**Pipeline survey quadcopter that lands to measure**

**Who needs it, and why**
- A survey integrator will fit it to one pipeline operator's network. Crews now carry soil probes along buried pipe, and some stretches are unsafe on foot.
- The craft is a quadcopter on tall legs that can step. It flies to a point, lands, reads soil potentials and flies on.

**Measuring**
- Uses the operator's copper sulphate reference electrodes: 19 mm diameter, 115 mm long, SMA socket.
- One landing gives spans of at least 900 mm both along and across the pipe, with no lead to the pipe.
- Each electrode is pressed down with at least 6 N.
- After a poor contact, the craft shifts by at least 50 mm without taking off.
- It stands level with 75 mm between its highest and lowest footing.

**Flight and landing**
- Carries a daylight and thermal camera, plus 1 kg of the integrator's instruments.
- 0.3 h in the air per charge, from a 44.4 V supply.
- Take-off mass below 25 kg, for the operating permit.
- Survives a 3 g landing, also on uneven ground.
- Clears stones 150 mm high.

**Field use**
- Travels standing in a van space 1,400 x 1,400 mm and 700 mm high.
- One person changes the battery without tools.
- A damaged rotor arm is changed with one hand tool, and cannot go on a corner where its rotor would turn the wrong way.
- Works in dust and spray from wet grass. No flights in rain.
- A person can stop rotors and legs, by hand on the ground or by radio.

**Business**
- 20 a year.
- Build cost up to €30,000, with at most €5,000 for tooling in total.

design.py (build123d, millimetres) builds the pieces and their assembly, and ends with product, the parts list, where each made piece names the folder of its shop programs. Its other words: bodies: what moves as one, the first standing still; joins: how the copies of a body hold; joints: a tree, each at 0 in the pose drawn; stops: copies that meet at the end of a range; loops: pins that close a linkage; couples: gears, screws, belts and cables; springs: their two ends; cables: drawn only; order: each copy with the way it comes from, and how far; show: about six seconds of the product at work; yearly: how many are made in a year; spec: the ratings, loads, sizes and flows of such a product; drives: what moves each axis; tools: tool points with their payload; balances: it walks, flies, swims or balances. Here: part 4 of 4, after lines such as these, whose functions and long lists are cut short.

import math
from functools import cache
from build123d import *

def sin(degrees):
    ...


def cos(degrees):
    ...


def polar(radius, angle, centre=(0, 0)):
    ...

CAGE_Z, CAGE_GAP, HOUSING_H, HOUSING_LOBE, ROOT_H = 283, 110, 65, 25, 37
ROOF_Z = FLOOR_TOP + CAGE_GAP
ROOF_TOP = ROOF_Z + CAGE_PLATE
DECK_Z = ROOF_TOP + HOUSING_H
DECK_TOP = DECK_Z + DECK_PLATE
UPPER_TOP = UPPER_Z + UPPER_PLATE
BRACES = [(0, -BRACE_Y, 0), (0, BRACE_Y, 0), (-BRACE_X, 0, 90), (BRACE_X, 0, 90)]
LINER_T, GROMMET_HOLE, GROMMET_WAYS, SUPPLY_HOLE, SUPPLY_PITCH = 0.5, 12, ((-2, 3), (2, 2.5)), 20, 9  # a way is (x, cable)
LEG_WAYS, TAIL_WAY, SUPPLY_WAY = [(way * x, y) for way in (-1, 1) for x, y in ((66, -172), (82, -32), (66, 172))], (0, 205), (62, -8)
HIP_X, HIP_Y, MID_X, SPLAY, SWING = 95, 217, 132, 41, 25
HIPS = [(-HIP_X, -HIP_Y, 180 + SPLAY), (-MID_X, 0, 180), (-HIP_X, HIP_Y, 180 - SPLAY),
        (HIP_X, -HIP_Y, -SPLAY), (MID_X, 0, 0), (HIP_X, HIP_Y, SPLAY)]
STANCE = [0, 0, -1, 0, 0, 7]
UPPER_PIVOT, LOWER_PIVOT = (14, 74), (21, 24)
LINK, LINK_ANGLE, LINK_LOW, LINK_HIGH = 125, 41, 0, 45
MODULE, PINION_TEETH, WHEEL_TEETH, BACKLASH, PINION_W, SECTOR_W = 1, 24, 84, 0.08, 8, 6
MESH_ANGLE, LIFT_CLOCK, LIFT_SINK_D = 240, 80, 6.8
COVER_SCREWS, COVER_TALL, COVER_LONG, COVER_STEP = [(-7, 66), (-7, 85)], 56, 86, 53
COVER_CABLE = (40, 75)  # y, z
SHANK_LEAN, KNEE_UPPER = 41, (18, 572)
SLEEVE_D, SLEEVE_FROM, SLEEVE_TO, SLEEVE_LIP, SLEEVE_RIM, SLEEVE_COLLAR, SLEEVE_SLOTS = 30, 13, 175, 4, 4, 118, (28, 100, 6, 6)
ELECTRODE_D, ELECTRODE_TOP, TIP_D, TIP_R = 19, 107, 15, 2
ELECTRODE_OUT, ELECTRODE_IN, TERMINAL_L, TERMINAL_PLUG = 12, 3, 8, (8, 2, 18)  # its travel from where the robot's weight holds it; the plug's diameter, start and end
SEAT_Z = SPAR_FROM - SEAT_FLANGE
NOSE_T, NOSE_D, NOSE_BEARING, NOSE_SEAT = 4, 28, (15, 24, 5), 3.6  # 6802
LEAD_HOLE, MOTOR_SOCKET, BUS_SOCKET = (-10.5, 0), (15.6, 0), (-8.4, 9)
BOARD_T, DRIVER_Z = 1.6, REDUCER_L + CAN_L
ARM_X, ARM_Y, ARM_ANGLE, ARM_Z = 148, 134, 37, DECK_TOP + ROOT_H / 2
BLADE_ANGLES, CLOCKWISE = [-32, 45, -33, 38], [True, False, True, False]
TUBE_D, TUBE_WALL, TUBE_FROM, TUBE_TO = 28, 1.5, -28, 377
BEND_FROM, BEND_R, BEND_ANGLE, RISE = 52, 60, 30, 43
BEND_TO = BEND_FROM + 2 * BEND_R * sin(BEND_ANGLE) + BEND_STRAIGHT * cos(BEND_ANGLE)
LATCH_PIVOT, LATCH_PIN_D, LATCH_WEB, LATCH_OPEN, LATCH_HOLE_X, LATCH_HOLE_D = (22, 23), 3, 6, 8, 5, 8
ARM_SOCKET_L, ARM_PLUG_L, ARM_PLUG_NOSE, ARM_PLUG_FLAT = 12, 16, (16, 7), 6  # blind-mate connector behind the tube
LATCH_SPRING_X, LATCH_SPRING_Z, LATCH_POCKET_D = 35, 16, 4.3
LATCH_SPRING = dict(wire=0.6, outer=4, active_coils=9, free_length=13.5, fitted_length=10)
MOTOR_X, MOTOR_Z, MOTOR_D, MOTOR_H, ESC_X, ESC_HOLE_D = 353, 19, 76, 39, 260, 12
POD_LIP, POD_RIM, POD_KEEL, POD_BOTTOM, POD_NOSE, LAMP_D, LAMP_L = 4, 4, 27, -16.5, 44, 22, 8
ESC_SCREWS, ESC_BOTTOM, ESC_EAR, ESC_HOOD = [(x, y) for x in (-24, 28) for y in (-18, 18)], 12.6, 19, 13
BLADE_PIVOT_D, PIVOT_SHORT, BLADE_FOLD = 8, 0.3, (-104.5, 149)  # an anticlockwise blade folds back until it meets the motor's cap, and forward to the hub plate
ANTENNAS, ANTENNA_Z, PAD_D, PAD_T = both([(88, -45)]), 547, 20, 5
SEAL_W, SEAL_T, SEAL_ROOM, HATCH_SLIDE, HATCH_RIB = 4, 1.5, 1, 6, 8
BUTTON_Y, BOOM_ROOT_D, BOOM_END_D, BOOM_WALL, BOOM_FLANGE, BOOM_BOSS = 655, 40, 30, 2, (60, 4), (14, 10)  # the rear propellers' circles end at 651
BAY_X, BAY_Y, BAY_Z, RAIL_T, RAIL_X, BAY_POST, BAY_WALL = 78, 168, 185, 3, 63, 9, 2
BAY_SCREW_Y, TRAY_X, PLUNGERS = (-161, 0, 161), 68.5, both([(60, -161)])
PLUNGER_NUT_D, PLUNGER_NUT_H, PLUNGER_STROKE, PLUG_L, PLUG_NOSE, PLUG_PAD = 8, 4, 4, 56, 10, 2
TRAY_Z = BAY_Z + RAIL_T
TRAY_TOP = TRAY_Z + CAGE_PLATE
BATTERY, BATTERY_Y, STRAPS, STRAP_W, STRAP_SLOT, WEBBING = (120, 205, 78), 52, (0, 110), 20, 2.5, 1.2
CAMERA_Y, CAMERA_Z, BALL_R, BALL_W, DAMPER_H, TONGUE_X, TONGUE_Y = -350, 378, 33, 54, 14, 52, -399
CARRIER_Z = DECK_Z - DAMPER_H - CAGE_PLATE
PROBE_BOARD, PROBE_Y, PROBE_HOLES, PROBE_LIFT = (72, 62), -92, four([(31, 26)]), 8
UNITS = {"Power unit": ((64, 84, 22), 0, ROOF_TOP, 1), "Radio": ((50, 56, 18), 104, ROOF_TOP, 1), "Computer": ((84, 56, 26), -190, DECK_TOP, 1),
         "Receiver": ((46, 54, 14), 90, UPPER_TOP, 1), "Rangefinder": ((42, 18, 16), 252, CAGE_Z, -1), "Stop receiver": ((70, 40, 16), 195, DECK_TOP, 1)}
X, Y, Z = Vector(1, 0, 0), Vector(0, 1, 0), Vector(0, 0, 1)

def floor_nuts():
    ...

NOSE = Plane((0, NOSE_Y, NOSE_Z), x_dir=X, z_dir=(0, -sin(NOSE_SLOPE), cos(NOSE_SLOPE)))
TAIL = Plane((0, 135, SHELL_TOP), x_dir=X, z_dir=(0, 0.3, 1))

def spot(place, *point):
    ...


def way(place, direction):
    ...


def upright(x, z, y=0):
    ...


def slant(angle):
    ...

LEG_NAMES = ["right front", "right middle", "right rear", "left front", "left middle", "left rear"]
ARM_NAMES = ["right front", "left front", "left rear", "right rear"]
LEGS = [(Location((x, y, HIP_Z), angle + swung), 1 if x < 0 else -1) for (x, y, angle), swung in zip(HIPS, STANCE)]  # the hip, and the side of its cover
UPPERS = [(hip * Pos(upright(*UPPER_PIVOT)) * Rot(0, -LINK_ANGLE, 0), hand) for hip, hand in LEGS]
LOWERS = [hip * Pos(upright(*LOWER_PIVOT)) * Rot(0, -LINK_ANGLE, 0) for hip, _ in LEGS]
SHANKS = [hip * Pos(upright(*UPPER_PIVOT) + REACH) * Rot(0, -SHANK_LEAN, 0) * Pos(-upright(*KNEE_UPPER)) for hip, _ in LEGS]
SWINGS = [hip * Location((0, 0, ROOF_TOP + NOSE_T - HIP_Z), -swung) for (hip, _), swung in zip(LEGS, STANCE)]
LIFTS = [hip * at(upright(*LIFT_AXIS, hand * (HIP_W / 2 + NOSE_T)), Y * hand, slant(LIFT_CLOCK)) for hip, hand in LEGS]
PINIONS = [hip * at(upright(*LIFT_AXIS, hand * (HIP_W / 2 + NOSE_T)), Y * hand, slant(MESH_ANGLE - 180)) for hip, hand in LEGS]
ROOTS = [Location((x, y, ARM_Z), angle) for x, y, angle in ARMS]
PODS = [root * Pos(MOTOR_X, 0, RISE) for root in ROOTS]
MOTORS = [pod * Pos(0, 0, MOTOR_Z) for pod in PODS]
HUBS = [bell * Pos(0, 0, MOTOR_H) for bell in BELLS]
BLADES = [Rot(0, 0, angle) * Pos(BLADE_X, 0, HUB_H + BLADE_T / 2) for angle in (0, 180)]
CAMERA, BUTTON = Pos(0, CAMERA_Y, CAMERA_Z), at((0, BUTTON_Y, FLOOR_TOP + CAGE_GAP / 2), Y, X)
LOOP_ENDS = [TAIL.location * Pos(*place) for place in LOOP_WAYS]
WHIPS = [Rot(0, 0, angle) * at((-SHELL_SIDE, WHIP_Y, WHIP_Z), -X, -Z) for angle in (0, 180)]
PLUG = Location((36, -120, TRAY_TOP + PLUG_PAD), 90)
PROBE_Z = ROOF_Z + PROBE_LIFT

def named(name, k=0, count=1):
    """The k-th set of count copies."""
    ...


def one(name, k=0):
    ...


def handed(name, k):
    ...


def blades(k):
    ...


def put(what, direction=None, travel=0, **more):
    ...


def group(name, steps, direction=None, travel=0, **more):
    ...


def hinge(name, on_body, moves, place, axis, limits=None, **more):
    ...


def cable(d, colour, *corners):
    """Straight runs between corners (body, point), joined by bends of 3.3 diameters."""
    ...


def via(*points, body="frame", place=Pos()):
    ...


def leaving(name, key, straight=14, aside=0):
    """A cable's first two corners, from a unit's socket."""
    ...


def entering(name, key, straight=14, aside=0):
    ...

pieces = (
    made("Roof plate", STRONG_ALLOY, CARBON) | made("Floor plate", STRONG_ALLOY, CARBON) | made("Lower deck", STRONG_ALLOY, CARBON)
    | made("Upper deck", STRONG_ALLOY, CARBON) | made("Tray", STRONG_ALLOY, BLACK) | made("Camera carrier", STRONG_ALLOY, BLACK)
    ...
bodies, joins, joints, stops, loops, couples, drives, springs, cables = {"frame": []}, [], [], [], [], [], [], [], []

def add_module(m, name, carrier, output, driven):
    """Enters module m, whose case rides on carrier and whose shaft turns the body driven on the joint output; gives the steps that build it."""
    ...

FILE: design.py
def add_leg(k):
    """Enters leg k; gives the steps that build its swing module, and those that build the leg and fit it to the closed cage."""
    (hip, hand), (upper, _), lower, shank, name, count = LEGS[k], UPPERS[k], LOWERS[k], SHANKS[k], LEG_NAMES[k], len(LEGS)
    frame, cover, guard, mine = handed("Hip", k), handed("Hip cover", k), handed("Gear guard", k), lambda piece, n=1: named(piece, k, n)
    swing, lift, geared, hip_body, thigh, strut, shin, foot = (f"{name} {word}" for word in ("swing", "lift", "pinion", "hip", "upper link", "lower link", "shank", "electrode"))
    upper_bushes, lower_bushes, hip_clips, knee_clips = mine("Bush", 4), named("Bush", count + k, 4), mine("Pin clip", 2), named("Pin clip", count + k, 2)
    bodies[hip_body] = [frame, cover, guard, *[one(piece, k) for piece in ("Hip cap", "Hip bearing outer ring", "Swing stop")], *mine("Cap screw", 2), *mine("Guard screw", 2),
                        *mine("Cover screw", 2), *mine("Lift screw", 3), *mine("Hip pin", 2), *hip_clips]
    bodies[geared] = [one("Pinion", k), one("Pinion clip", k)]
    bodies[thigh] = [one(piece, k) for piece in ("Upper link", "Sector", "Sector dowel", "Sector screw")] + upper_bushes
    bodies[strut] = [one("Lower link", k), *lower_bushes]
    bodies[shin] = [one(piece, k) for piece in ("Knee", "Knee lead bush", "Spigot lead bush", "Spar", "Spar pin", "Spring seat", "Seat pin", "Foot spring", "Sleeve", "Foot screw",
                                               "Upper fairing", "Lower fairing", "Back cover", "Fairing screw")] + mine("Back screw", 4) + mine("Knee pin", 2) + knee_clips
    bodies[foot] = [one("Electrode", k), one("Electrode tip", k), one("Electrode plug", k)]
    joints.extend([hinge(swing, "frame", hip_body, hip, Z, [-SWING - STANCE[k], SWING - STANCE[k]]),
                   hinge(lift, hip_body, thigh, upper, -Y, [LINK_LOW - LINK_ANGLE, LINK_HIGH - LINK_ANGLE]),
                   hinge(geared, hip_body, geared, PINIONS[k], Z),
                   hinge(f"{name} knee", thigh, shin, upper * Pos(LINK, 0, 0), -Y),
                   hinge(f"{name} strut", hip_body, strut, lower, -Y),
                   {"name": foot, "type": "slide", "on": shin, "moves": foot, "at": spot(shank, 0, 0, ELECTRODE_TOP / 2), "axis": way(shank, Z),
                    "range": [-ELECTRODE_OUT, ELECTRODE_IN], "holds_by": "load", "lifted": True}])  # the ground holds it in, against its spring
    loops.append({"between": [strut, shin], "at": spot(lower, LINK, 0, 0), "axis": way(lower, Y)})
    couples.append({"follows": geared, "drive": lift, "ratio": hand * WHEEL_TEETH / PINION_TEETH, "between": [one("Pinion", k), one("Sector", k)]})
    stops.extend([{"joint": foot, "at": -ELECTRODE_OUT, "between": [one("Electrode", k), one("Sleeve", k)]}, {"joint": foot, "at": ELECTRODE_IN, "between": [one("Electrode", k), one("Spring seat", k)]}])
    springs.append({"copy": one("Foot spring", k), "from": [foot, spot(shank, 0, 0, ELECTRODE_TOP)], "to": [shin, spot(shank, 0, 0, SEAT_Z)]})
    drives.extend([{"joint": swing, "by": [one("Joint stator", k), one("Joint rotor", k)], "rated": 5, "peak": 11, "speed": 300},
                   {"joint": lift, "by": [one("Joint stator", count + k), one("Joint rotor", count + k)], "rated": 15, "peak": 30, "speed": 85}])
    joins.extend([[bush, one("Upper link", k), "press"] for bush in upper_bushes] + [[bush, one("Lower link", k), "press"] for bush in lower_bushes]
                 + [[one("Sector dowel", k), one("Upper link", k), "press"], [one("Seat pin", k), one("Spar", k), "press"], [one("Spar pin", k), one("Knee", k), "press"],
                    [one("Hip bearing outer ring", k), frame, "glue"], [one("Hip cap", k), one("Reducer output", k), "clamp"]]
                 + [[one(piece, k), one("Knee", k), "glue"] for piece in ("Spar", "Knee lead bush", "Spigot lead bush")])

    # Each driver has its own cable from the power unit. The electrode's screened lead goes to the probe board; its coil in the spar lets the foot be drawn off and unplugged.
    plug, (x, y, _), bus = (*BUS_SOCKET, DRIVER_Z + BOARD_T + 8), HIPS[k], (COVER_CABLE[0] * hand, COVER_CABLE[1])
    row, high = Vector(math.copysign(29, x), PROBE_Y + y / 16, PROBE_Z + BOARD_T + 1), ROOF_TOP + NOSE_T + plug[2]
    rise, (bus_way, lead_way) = high - ROOF_TOP - UNITS["Power unit"][0][2], [(LEG_WAYS[k][0] + aside, LEG_WAYS[k][1]) for aside, _ in GROMMET_WAYS]
    cables.append(cable(3, "black", *via(plug, place=SWINGS[k]), *entering("Power unit", f"leg {k}", rise, 2)))
    cables.append(cable(3, "black", *leaving("Power unit", f"leg {k}", rise - 7, -2), *via((*bus_way, high - 7), (*bus_way, ROOF_Z - 16)), *via((-54, *bus), place=hip),
                        *via((7, *bus), (7, bus[0], 44), (6, (COVER_LONG - 4.5) * hand, 44), body=hip_body, place=hip), *via(plug, body=hip_body, place=LIFTS[k])))
    slack = [(*polar(10, 90 * n), 250 + 10 * n) for n in range(13)]
    cables.append(cable(2.5, "grey", (foot, spot(shank, 0, 0, ELECTRODE_TOP + TERMINAL_PLUG[2])),
                        *via((0, 0, 225), *slack, (0, 0, 400), (0, 0, 440), (5, 0, 468), (5, 0, 482), (0.5, 0, 494), (2, 0, 550), body=shin, place=shank),
                        *via((12, 0, 44), (-52, -3 * hand, 50), body=hip_body, place=hip), *via((*lead_way, ROOF_Z - 12), (*lead_way, ROOF_TOP + 37), (row.X, row.Y, ROOF_TOP + 37), row)))

    out, left, covered, front, down = way(hip, X), way(hip, Y), way(hip, Y * hand), way(shank, X), way(shank, -Z)
    bushed = lambda bushes: [put(bushes[0::2], -left, 10), put(bushes[1::2], left, 10)]
    thigh_steps = [put(one("Upper link", k)), *bushed(upper_bushes), put(one("Sector dowel", k), covered, 25), put(one("Sector", k), covered, 15), put(one("Sector screw", k), covered, 15)]
    foot_steps = [put(one("Sleeve", k)), *group(f"{name} cell", [put(bodies[foot][:2]), put(bodies[foot][2], -down, 10)], -down, 180), put(one("Foot spring", k), -down, 80)]
    shank_steps = [put(one("Knee", k)), put(one("Knee lead bush", k), down, 60), put(one("Spigot lead bush", k), down, 12), put(one("Spar", k), down, 40),
                   put(one("Spar pin", k), left, 30), put(one("Spring seat", k), down, 30), put(one("Seat pin", k), front, 10),
                   *group(f"{name} foot", foot_steps, down, 70), put(one("Foot screw", k), -front, 15)]
    leg = [put(frame), put([one("Hip bearing inner ring", k), one("Hip bearing outer ring", k)], -Z, 10),
           *group(f"{lift} module", add_module(count + k, lift, hip_body, geared, geared), covered, 25), put(mine("Lift screw", 3), -covered, 45),
           put(one("Pinion", k), -covered, 14), put(one("Pinion clip", k), -way(PINIONS[k], X), 15),
           *group(f"{name} thigh", thigh_steps, path=[way(hip, slant(MESH_ANGLE - 180) * 2.5), out * 80]),
           *group(f"{name} bar", [put(one("Lower link", k)), *bushed(lower_bushes)], out, 40),
           put(mine("Hip pin", 2), covered, 50), put(hip_clips, out, 12),
           *group(f"{name} shin", shank_steps, front, 50), put(mine("Knee pin", 2), left, 35), put(knee_clips, front, 12),
           put(cover, covered, 65), put(mine("Cover screw", 2), -covered, 15), put(guard, -covered, 40), put(mine("Guard screw", 2), -covered, 15),
           put(one("Upper fairing", k), front, 80), put(one("Fairing screw", k), front, 50), put(one("Lower fairing", k), front, 60),
           put(one("Back cover", k), -front, 20), put(mine("Back screw", 4), -front, 15)]
    behind = [out * -28, covered * -58, out * 110]  # round the hip's open side
    over_sill = [Z * 2.6, (out + covered) * -7, covered * -25, out * 80]
    fitted = [*group(f"{name} leg", leg, out, 70), put(one("Hip stub", k), -Z, 15), put(mine("Stub screw", 2), -Z, 10), put(one("Stub clip", k), path=over_sill),
              put(one("Hip cap", k), path=behind), put(mine("Cap screw", 2), path=behind), put(one("Swing stop", k), -Z, 15)]
    return group(f"{swing} module", add_module(k, swing, "frame", swing, hip_body), Z, 25), fitted


def add_arm(k):
    """Enters arm k; gives the steps for its root, for the arm, and for its propeller."""
    root, pod, name, mine = ROOTS[k], PODS[k], ARM_NAMES[k], lambda piece, n=1: named(piece, k, n)
    rotor, latch, tube = f"{name} propeller", f"{name} latch", one("Arm tube", k)
    key_pin, saddle_pins = one("Key pin", k), named("Key pin", len(ROOTS) // 2 + k, 2)
    bodies[rotor] = [one(piece, k) for piece in ("Motor cap", "Motor can", "Hub", "Hub plate")] + mine("Hub screw", 4) + mine("Blade screw", 2)
    bodies[latch] = [one("Latch", k)]
    joints.extend([hinge(rotor, "frame", rotor, MOTORS[k] * Pos(0, 0, 16), -Z if CLOCKWISE[k] else Z),
                   hinge(latch, "frame", latch, root * Pos(upright(*LATCH_PIVOT)), Y, [0, LATCH_OPEN])])
    for blade, pivot, which in zip(blades(k), BLADES, ("first", "second")):
        fold = f"{name} {which} blade"
        bodies[fold] = [blade]
        joints.append(hinge(fold, rotor, fold, HUBS[k] * pivot, -Z if CLOCKWISE[k] else Z, list(BLADE_FOLD), holds_by=[blade, one("Hub plate", k)]))
        stops.extend({"joint": fold, "at": angle, "between": [blade, one(piece, k)]} for angle, piece in zip(BLADE_FOLD, ("Motor cap", "Hub plate")))
    stops.extend({"joint": latch, "at": angle, "between": [one("Latch", k), one("Arm root", k)]} for angle in (0, LATCH_OPEN))
    springs.append({"copy": one("Latch spring", k), "from": ["frame", spot(root, LATCH_SPRING_X, 0, LATCH_SPRING_Z)],
                    "to": [latch, spot(root, LATCH_SPRING_X, 0, LATCH_SPRING_Z + LATCH_SPRING["fitted_length"])]})
    drives.append({"joint": rotor, "by": [one("Motor stator", k), one("Motor can", k)], "rated": 2.1, "peak": 3.1, "speed": 37200})  # 40 and 60 A; hover takes 1.5 N m
    joins.extend([[one("Arm root", k), tube, "clamp"], [one("Cradle", k), tube, "clamp"], [one("Latch pin", k), one("Arm root", k), "press"], [one("Lamp", k), one("Pod", k), "glue"]]
                 + [[key_pin, one("Arm root", k), "press"], [one("Arm plug", k), tube, "glue"]] + [[strap, tube, "clamp"] for strap in mine("Motor strap", 2)]
                 + [[pin, saddle, "press"] for pin, saddle in zip(saddle_pins, mine("Motor saddle", 2))])

    # Two 12 AWG wires and the throttle lead go to the root's connector, and on inside the tube; three phase wires and the lamp's lead go on from the speed controller.
    knee, socket, plug = BEND_R * math.tan(math.radians(BEND_ANGLE / 2)), TUBE_FROM - ARM_SOCKET_L, TUBE_FROM + ARM_PLUG_L
    inside = lambda y, z, x: via((plug, y, z), (BEND_FROM + knee, y, z), (BEND_TO - knee, y, RISE + z), (x, y, RISE + z), (x, y, RISE + TUBE_D / 2), place=root)
    for y, colour in ((-2.2, "red"), (2.2, "black")):
        cables.append(cable(4, colour, *leaving("Power unit", f"rotor {k}", 10, y), *via((-92, y, ROOF_TOP + 14 - ARM_Z), (-92, y, -3), (socket, y, -3), place=root)))
        cables.append(cable(4, colour, *inside(y, -3, ESC_X)))
    cables.append(cable(2, "white", *leaving("Flight controller", f"rotor {k}", 10), *via((-80, 0, UPPER_TOP + 9 - ARM_Z), (-80, 0, 4), (socket, 0, 4), place=root)))
    cables.append(cable(2, "white", *inside(0, 4, ESC_X - 3.8)))
    cables.extend(cable(3, "black", *via((ESC_X + 40 + ESC_HOOD, y, RISE + 22.5), (MOTOR_X - MOTOR_D / 2 + 2.4, y, RISE + 22.5), place=root)) for y in (-4, 0, 4))
    cables.append(cable(2, "black", *via((ESC_X + 3.8, 0, RISE + TUBE_D / 2), (ESC_X + 3.8, 0, RISE), (MOTOR_X + POD_NOSE - LAMP_L, 0, RISE), place=root)))

    out, left = way(root, X), way(root, Y)
    motor = [one(piece, k) for piece in ("Motor base", "Motor stator", "Motor can", "Motor cap")] + mine("Motor bearing", 2)
    arm = [put(tube), put(one("Arm plug", k), -out, 20), put(mine("Motor saddle", 2), Z, 20), put(saddle_pins, Z, 10), put(motor, Z, 20),
           put(mine("Motor strap", 2), -Z, 25), put(mine("Motor screw", 4), -Z, 35),
           put(one("Pod", k), -Z, 45), put(mine("Pod screw", 4), -Z, 35), put(one("Lamp", k), out, 15),
           put(one("Cradle", k), -Z, 35), put(one("Speed controller", k), Z, 20), put(mine("Cradle screw", 4), Z, 40)]
    socketed = [put(one("Arm root", k)), put(key_pin, Z, 10), put(one("Arm socket", k), -out, 12), put(mine("Socket screw", 4), out, 85)]
    fitted = [*group(f"{name} arm", arm, out, 85), put(one("Clamp screw", k), -left, 18), put(one("Latch spring", k), Z, 12), put(one("Latch", k), Z, 20), put(one("Latch pin", k), left, 18)]
    propeller = [put(one("Hub", k), Z, 10), put(mine("Hub screw", 4), Z, 15), put(blades(k), Z, 30), put(one("Hub plate", k), Z, 10), put(mine("Blade screw", 2), Z, 20)]
    return group(f"{name} root", socketed, Z, 20), fitted, propeller


swing_steps, leg_steps = [sum(steps, []) for steps in zip(*map(add_leg, range(len(LEGS))))]
root_steps, arm_steps, propeller_steps = [sum(steps, []) for steps in zip(*map(add_arm, range(len(ROOTS))))]

# The tray slides out forward once the main plug is parted and both plungers are pulled; pushed home, it locks by itself.
bodies |= {"tray": ["Tray-1", "Battery-1", "Plug pad-1", "Battery socket-1", *named("Chock screw", 0, 4)]
           + [copy for piece in ("Plunger nut", "Plunger", "Chock", "Battery strap") for copy in named(piece, 0, 2)], "main plug": ["Main plug-1"]}
plungers = [f"{hand} plunger" for hand in ("right", "left")]
joints += [{"name": "tray", "type": "slide", "on": "frame", "moves": "tray", "at": [0, 0, TRAY_Z], "axis": -Y, "range": [0, 2 * BAY_Y + 15], "comes_out": True,
            "after": dict.fromkeys(plungers, PLUNGER_STROKE), "holds_by": ["Plunger pin-1", "Bay wall-2"]},
           {"name": "main plug", "type": "slide", "on": "tray", "moves": "main plug", "at": spot(PLUG, 0, 0, 6.5), "axis": way(PLUG, -X), "range": [0, PLUG_NOSE - 3], "comes_out": True}]
stops.append({"joint": "tray", "at": 0, "between": ["Tray-1", "Bay bulkhead-1"]})
for k, (name, place) in enumerate(zip(plungers, PLUNGERS)):
    bodies[name] = [one("Plunger pin", k)]
    joints.append({"name": name, "type": "slide", "on": "tray", "moves": name, "at": [*place, TRAY_TOP], "axis": Z, "range": [0, PLUNGER_STROKE],
                   "holds_by": [one("Plunger pin", k), one("Plunger", k)]})

bodies |= {"camera arm": ["Camera arm-1"], "camera yoke": ["Camera yoke-1"], "camera ball": ["Camera ball-1", "Camera lenses-1"]}
for name, carrier, moved, axis, limits, parts in (("camera pan", "frame", "camera arm", Z, [-90, 90], ["Camera base-1", "Camera arm-1"]),
                                                  ("camera roll", "camera arm", "camera yoke", Y, [-25, 25], ["Camera arm-1", "Camera yoke-1"]),
                                                  ("camera tilt", "camera yoke", "camera ball", X, [-20, 90], ["Camera yoke-1", "Camera ball-1"])):
    joints.append(hinge(name, carrier, moved, CAMERA, axis, limits))
    drives.append({"joint": name, "by": parts, "rated": 0.04, "peak": 0.1, "speed": 120})

cage_nuts, liner_grommets = named("Clinch nut", 0, 4 + len(floor_nuts()))[4:], [*named("Grommet", 0, len(LEG_WAYS) + 1), "Supply grommet-1"]
joins += ([[nut, "Upper deck-1", "press"] for nut in named("Clinch nut", 0, 4)] + [[post, "Roof plate-1", "press"] for post in named("Board standoff", 0, 4)]
          + [[nut, "Floor plate-1", "press"] for nut in cage_nuts] + [[nut, "Tray-1", "press"] for nut in named("Plunger nut", 0, 2)]
          + [[strap, part, "tie"] for strap in named("Battery strap", 0, 2) for part in ("Battery-1", "Tray-1")]
          + [["Shell front-1", "Shell rear-1", "glue"], ["Foam pad-1", "Upper deck-1", "glue"], ["Flight controller-1", "Foam pad-1", "glue"],
             ["Light bar-1", "Lower deck-1", "glue"], ["Plug pad-1", "Tray-1", "glue"], ["Battery socket-1", "Plug pad-1", "glue"],
             ["Roof liner-1", "Roof plate-1", "glue"], ["Hatch seal-1", "Hatch-1", "glue"]]
          + [[grommet, "Roof liner-1", "glue"] for grommet in liner_grommets])  # sealant closes their slits

# Supply:
#   44.4 V, 52 A in hover and 180 A peak: battery, main plug, two 8 AWG wires, power unit with its main switch.
#   44.4 V, 13 A in hover and 45 A peak each: power unit, through the arms' connectors, to the four speed controllers, which drive the rotors and feed the lamps.
#   44.4 V, 1.2 A rated and 2.4 A peak each, fused, with RS-485: power unit to the twelve driver boards; each drives its motor and reads its encoder.
#   3 V, 0.1 mA: the probe board's lithium cell, through the power unit and the same cables, keeps each driver counting turns while the supply is off.
#   12 V, 3 A: power unit to the probe board (six electrodes, master of the leg bus), radio and computer, which feeds the camera and the light bar.
#   5 V, 2 A: power unit to the flight controller, which feeds the satellite receiver and the rangefinder.
#   44.4 V, 25 mA, fused, from ahead of the main switch: power unit to the stop receiver.
#   The stop button, the stop receiver's relay and the arming loop lie in series with the main switch's enable: opening any of them cuts rotors and legs.
#   The relay shuts only while the pilot's stop transmitter is released, so the loop is plugged in on a dead craft, which is armed and stopped from outside the rotors.
# Each cable is tied to a standoff or a plate beside its plug and at the top of its loop; the ties are left out
POWER, PILOT = "Power unit", "Flight controller"
low, middle, high, probes = ROOF_TOP + 10, DECK_TOP + 7, UPPER_TOP + 9, PROBE_Z + BOARD_T + 1
stop_way, range_way = [(TAIL_WAY[0] + aside, TAIL_WAY[1]) for aside, _ in GROMMET_WAYS]
for y, colour in ((-SUPPLY_PITCH / 2, "black"), (SUPPLY_PITCH / 2, "red")):
    cables.append(cable(5.5, colour, *via((-PLUG_L / 2, y, 6.5), body="main plug", place=PLUG), *via((-50, y, 6.5), (-50, y, 44), place=PLUG),
                        *via((42 - y, -64, 262), (SUPPLY_WAY[0], SUPPLY_WAY[1] + y, 340)), *entering(POWER, "battery", 30, y)))
    cables.append(cable(5.5, colour, *via((PLUG_L / 2, y, 6.5), (36, y, 6.5), (60, y, 18), (BATTERY_Y - BATTERY[1] / 2 - PLUG.position.Y, y, 18), body="tray", place=PLUG)))
cables += [
    cable(3, "black", *leaving(POWER, "probes", 24), *via((0, -66, probes - 1))),
    cable(3, "black", *leaving(POWER, "radio")[:1], *entering("Radio", "power")[1:]),
    cable(3, "black", *leaving(POWER, "pilot"), *via((46, -22, DECK_Z - 12)), *entering(PILOT, "power", 22)),
    cable(3, "black", *leaving(POWER, "computer"), *via((-20, -100, middle)), *entering("Computer", "power")[1:]),
    cable(2.5, "grey", *via((16, -110, probes), (20, -110, middle)), *entering("Computer", "probes")[1:]),
    cable(2.5, "grey", *leaving(PILOT, "computer", 22), *entering("Computer", "pilot", 65)),
    cable(2.5, "grey", *leaving(PILOT, "receiver", 18), *via((44, 50, high)), *entering("Receiver", "pilot", 21)),
    cable(2.5, "grey", *leaving(PILOT, "radio"), *via((-44, 20, high - 12)), *entering("Radio", "pilot", 18)),
    cable(2.5, "grey", *leaving(PILOT, "rangefinder"), *via((44, 20, high - 12), (40, 110, low + 20), (6, 150, low + 20), (*range_way, low + 20), (*range_way, ROOF_Z - 20)),
          *entering("Rangefinder", "pilot", 25)),
    cable(4, "black", *leaving("Computer", "camera"), *via((-58, -262, middle + 5), (-60, -294, middle + 1), (-60, -300, CARRIER_Z - 14), (-22, CAMERA_Y + 8, CARRIER_Z - 8))),
    cable(2, "black", *leaving("Computer", "light", 20), *via((58, -285, middle), (58, -375, middle), (58, TONGUE_Y + 4, DECK_Z - 2.5), (49, TONGUE_Y + 4, DECK_Z - 2.5))),
    cable(3, "red", *via((0, 0, -28), (0, 0, 224 - BUTTON_Y), place=BUTTON), *via((-12, 212, ROOF_Z - 35), (*stop_way, ROOF_Z - 15), (*stop_way, low + 34), (-12, 60, low + 34)), *entering(POWER, "stop", 22)),
    cable(3, "black", *leaving("Stop receiver", "power", 55), *entering(POWER, "loop")),
    cable(3, "black", *leaving("Stop receiver", "loop 0", 16), *via((0, 0, -14), (0, 0, 14), place=LOOP_ENDS[0]), *via((0, 0, 14), (0, 0, -16), place=LOOP_ENDS[1]),
          *entering("Stop receiver", "loop 1", 27)),  # the arming loop stands out of the shell, and is pulled for transport
    *[cable(2.5, "black", *via((x, y, ANTENNA_Z - 10), (x, y, high + 8)), *entering("Receiver", f"antenna {k}", 18)) for k, (x, y) in enumerate(ANTENNAS)],
    *[cable(2.5, "black", *via((0, 0, -7), (0, 0, -70), place=whip), *entering("Radio", f"whip {k}", 36)) for k, whip in enumerate(WHIPS)],
]


def unit_steps(name):
    up = UNITS[name][3]
    return [put(one(name), Z * up, 30), put(named("Unit screw", list(UNITS).index(name), 2), Z * -up, 12)]


camera = ["Camera base-1", "Camera arm-1", "Camera yoke-1", "Camera ball-1", "Camera lenses-1"]
root_screws = [sum((named("Root screw", 2 * k + below, 4) for k in range(len(ROOTS))), []) for below in (0, 1)]
order = [
    put("Roof plate-1"), put(named("Board standoff", 0, 4), -Z, 12), put("Roof liner-1", -Z, 10), put(liner_grommets, -Z, 10),
    *swing_steps, put(named("Swing screw", 0, 3 * len(LEGS)), -Z, 40),
    *unit_steps("Power unit"), *unit_steps("Radio"), put("Probe board-1", Z, 10), put(named("Board screw", 0, 4), Z, 10), put("Pillar-1", -Z, 10),
    put("Pillar-2", -Z, 10),
    put(named("Pillar screw", 0, 4), Z, 12), put(named("Standoff", 0, 8), Z, 12), put(named("Post", 0, 8), -Z, 12),
    *[step for k, whip in enumerate(WHIPS) for step in group(f"housing {k + 1}", [put(one("Housing half", k)), put(one("Whip antenna", k), way(whip, Z), 12),
                                                                                put(one("Whip nut", k), way(whip, -Z), 10)], Z, 70)],
    put(named("Housing screw", 0, 8), -Z, 14),
    *group("floor", [put("Floor plate-1"), put(cage_nuts, Z, 6), *unit_steps("Rangefinder"), put(named("Bay wall", 0, 2), -Z, 10), put(named("Bay screw", 0, 6), Z, 18),
                     put("Bay bulkhead-1", Y, 20), put(named("Bulkhead screw", 0, 2), -Z, 10), put(named("Bay screw", 3, 2), Y, 18)], -Z, 15),
    put(named("Post screw", 1, 8) + named("Pillar screw", 1, 4), -Z, 14), *leg_steps,
    *group("deck", [put("Lower deck-1"), *root_steps, put(named("Deck brace", 0, len(BRACES)), Z, 20), put(root_screws[1] + named("Brace screw", 1, 8), -Z, 12),
                    *unit_steps("Computer"), *unit_steps("Stop receiver"), put("Light bar-1", -Z, 10),
                    put(named("Damper", 0, 4), -Z, 10), put(named("Damper nut", 0, 4), Z, 10)], Z, 20),
    put(named("Post screw", 0, 8), Z, 14),
    *group("top", [put("Upper deck-1"), put(named("Clinch nut", 0, 4), -Z, 6), *unit_steps("Receiver"), put("Foam pad-1", Z, 10), put("Flight controller-1", Z, 10)], Z, 20),
    put(root_screws[0] + named("Brace screw", 0, 8), Z, 12),
    *group("camera", [put(camera), put("Camera carrier-1", Z, 10), put(named("Carrier screw", 1, 4), Z, 10)], -Z, 10), put(named("Carrier screw", 0, 4), -Z, 10),
    *group("shell", [put("Shell rear-1"), put("Shell front-1", -Y, 50), put(named("Satellite antenna", 0, 2), Z, 15), put(named("Antenna nut", 0, 2), -Z, 10),
                     put(named("Loop grommet", 0, 2), TAIL.z_dir, 10)], Z, 100),
    put(named("Shell screw", 0, 4), Z, 40), put(named("Nose screw", 0, 2), -Z, 14),
    *group("hatch", [put("Hatch-1"), put("Hatch seal-1", -NOSE.z_dir, 15)], path=[NOSE.y_dir * -HATCH_SLIDE, NOSE.z_dir * 15]),
    put(named("Hatch screw", 0, 2), NOSE.z_dir, 14), *arm_steps,
    *group("tail", [put("Button plate-1"), put("Stop button-1", Y, 40), put("Button nut-1", -Y, 30), put("Button boom-1", -Y, 40), put(named("Button screw", 0, 2), Y, 14)], Y, 15),
    put(named("Boom screw", 0, 4), Y, 12),
    *group("pack", [put("Tray-1"), put(named("Plunger nut", 0, 2), Z, 10), put(named("Chock", 0, 2), Z, 10), put(named("Chock screw", 0, 4), -Z, 18), put("Plug pad-1", Z, 10),
                    put("Battery socket-1", Z, 10), put("Battery-1", Z, 20), put(named("Battery strap", 0, 2), in_place="threaded")], -Y, 360),
    *[put([one("Plunger", k), one("Plunger pin", k)], Z, 14) for k in range(2)], put("Main plug-1", -Y, 70), *propeller_steps]

# A leg has two axes, so three planted feet cannot stride straight. The robot waddles: each tripod turns the body through 16 degrees about a point
# beyond its middle hip, and the next turns it back about the other side. No foot slips, and each step gains 66 mm.
WADDLE, WALK_LINKS, WALK_SPLAY = 8, 24, 33  # the body's yaw each way; the links' and the corner legs' angles at mid-step
FOOT_OUT = UPPER_PIVOT[0] + KNEE_UPPER[1] * sin(SHANK_LEAN) - KNEE_UPPER[0] * cos(SHANK_LEAN)  # from hip to tip, without the links


def planted(tripod, phase):
    """The joints of tripod 0 or 1 at phase -1 (start), 0 or 1 (end) of its step, with the body level and the three feet where they stand at phase 0."""
    legs, yaw = range(tripod, len(HIPS), 2), WADDLE * phase * (1 - 2 * tripod)
    spokes = []  # each foot less its hip: they lie on a circle round the body's place, whose radius is the legs' reach
    for x, y, angle in (HIPS[k] for k in legs):
        heading = angle - (SPLAY - WALK_SPLAY) * (math.copysign(1, x * y) if y else 0)
        spokes.append(complex(*polar(FOOT_OUT + LINK * cos(WALK_LINKS), heading, (x, y))) - complex(x, y) * complex(*polar(1, yaw)))
    a, b = spokes[1] - spokes[0], spokes[2] - spokes[0]
    body = spokes[0] + (abs(a) ** 2 * b - abs(b) ** 2 * a) / (a.conjugate() * b - a * b.conjugate())
    move = {}
    for k, reach in zip(legs, (spoke - body for spoke in spokes)):
        swing = (math.degrees(math.atan2(reach.imag, reach.real)) - yaw - HIPS[k][2] - STANCE[k] + 180) % 360 - 180
        move |= {f"{LEG_NAMES[k]} swing": round(swing, 2), f"{LEG_NAMES[k]} lift": round(math.degrees(math.acos((abs(reach) - FOOT_OUT) / LINK)) - LINK_ANGLE, 2)}
    return move


def raised(move):
    return {joint: 0 if joint.endswith("lift") else value for joint, value in move.items()}


def step(tripod, look):
    """The other tripod lifts, swings forward while this one turns the body, and sets down."""
    other = 1 - tripod
    return [{"move": raised(planted(other, 1)), "seconds": 0.4},
            *[{"move": planted(tripod, phase) | raised(planted(other, -phase)) | {"camera pan": look * (1 + phase) / 2}, "seconds": 0.4} for phase in (0, 1)],
            {"move": planted(other, -1), "seconds": 0.4}]


def all_legs(joint, value):
    return {f"{name} {joint}": value for name in LEG_NAMES}


def all_rotors(angle):
    return {f"{name} propeller": angle for name in ARM_NAMES[:len(ROOTS)]}


product = {
    "name": "Flying hexapod for pipeline surveys",
    "yearly": 20,
    "pieces": pieces, "bodies": bodies, "joins": joins, "joints": joints, "stops": stops, "loops": loops, "couples": couples,
    "drives": drives, "springs": springs, "cables": cables, "order": order,
    "balances": True,
    "tools": [{"on": "Floor plate-1", "at": [0, 0, CAGE_Z], "payload_kg": 1}],
    "show": [{"move": all_legs("lift", planted(0, 1)["right front lift"]) | {"camera tilt": 45}, "seconds": 0.5},
             {"move": all_legs("lift", planted(0, 1)["right front lift"]) | raised(planted(0, -1)), "seconds": 0.4}, {"move": planted(0, -1), "seconds": 0.4},
             *step(0, 25), *step(1, -25),
             {"move": all_legs("lift", 0) | all_rotors(720) | {"camera pan": 0, "camera roll": 15, "camera tilt": 80}, "seconds": 0.8},
             {"move": all_legs("swing", 0) | all_rotors(3600) | {"camera roll": 0, "camera tilt": 0}, "seconds": 1.2, "steady": True}],
    "spec": {"grams": 18600, "volts": 44.4, "watts": 2300, "run_hours": 0.3,
             # A rotor's full thrust; a foot's share of a 3 g landing on six feet, and the middle foot's on three; 3 g sideways on the battery
             "loads": [{"on": "Motor base-1", "newtons": 100, "way": Z, "at": MOTORS[0].position},
                       *[{"on": one("Sleeve", k), "newtons": load, "way": Z, "at": spot(SHANKS[k], -SLEEVE_D / 2, 0, SLEEVE_FROM + 2)} for k, load in enumerate((100, 235))],
                       {"on": "Tray-1", "newtons": 110, "way": X, "at": [0, BATTERY_Y, TRAY_TOP]}]},
}
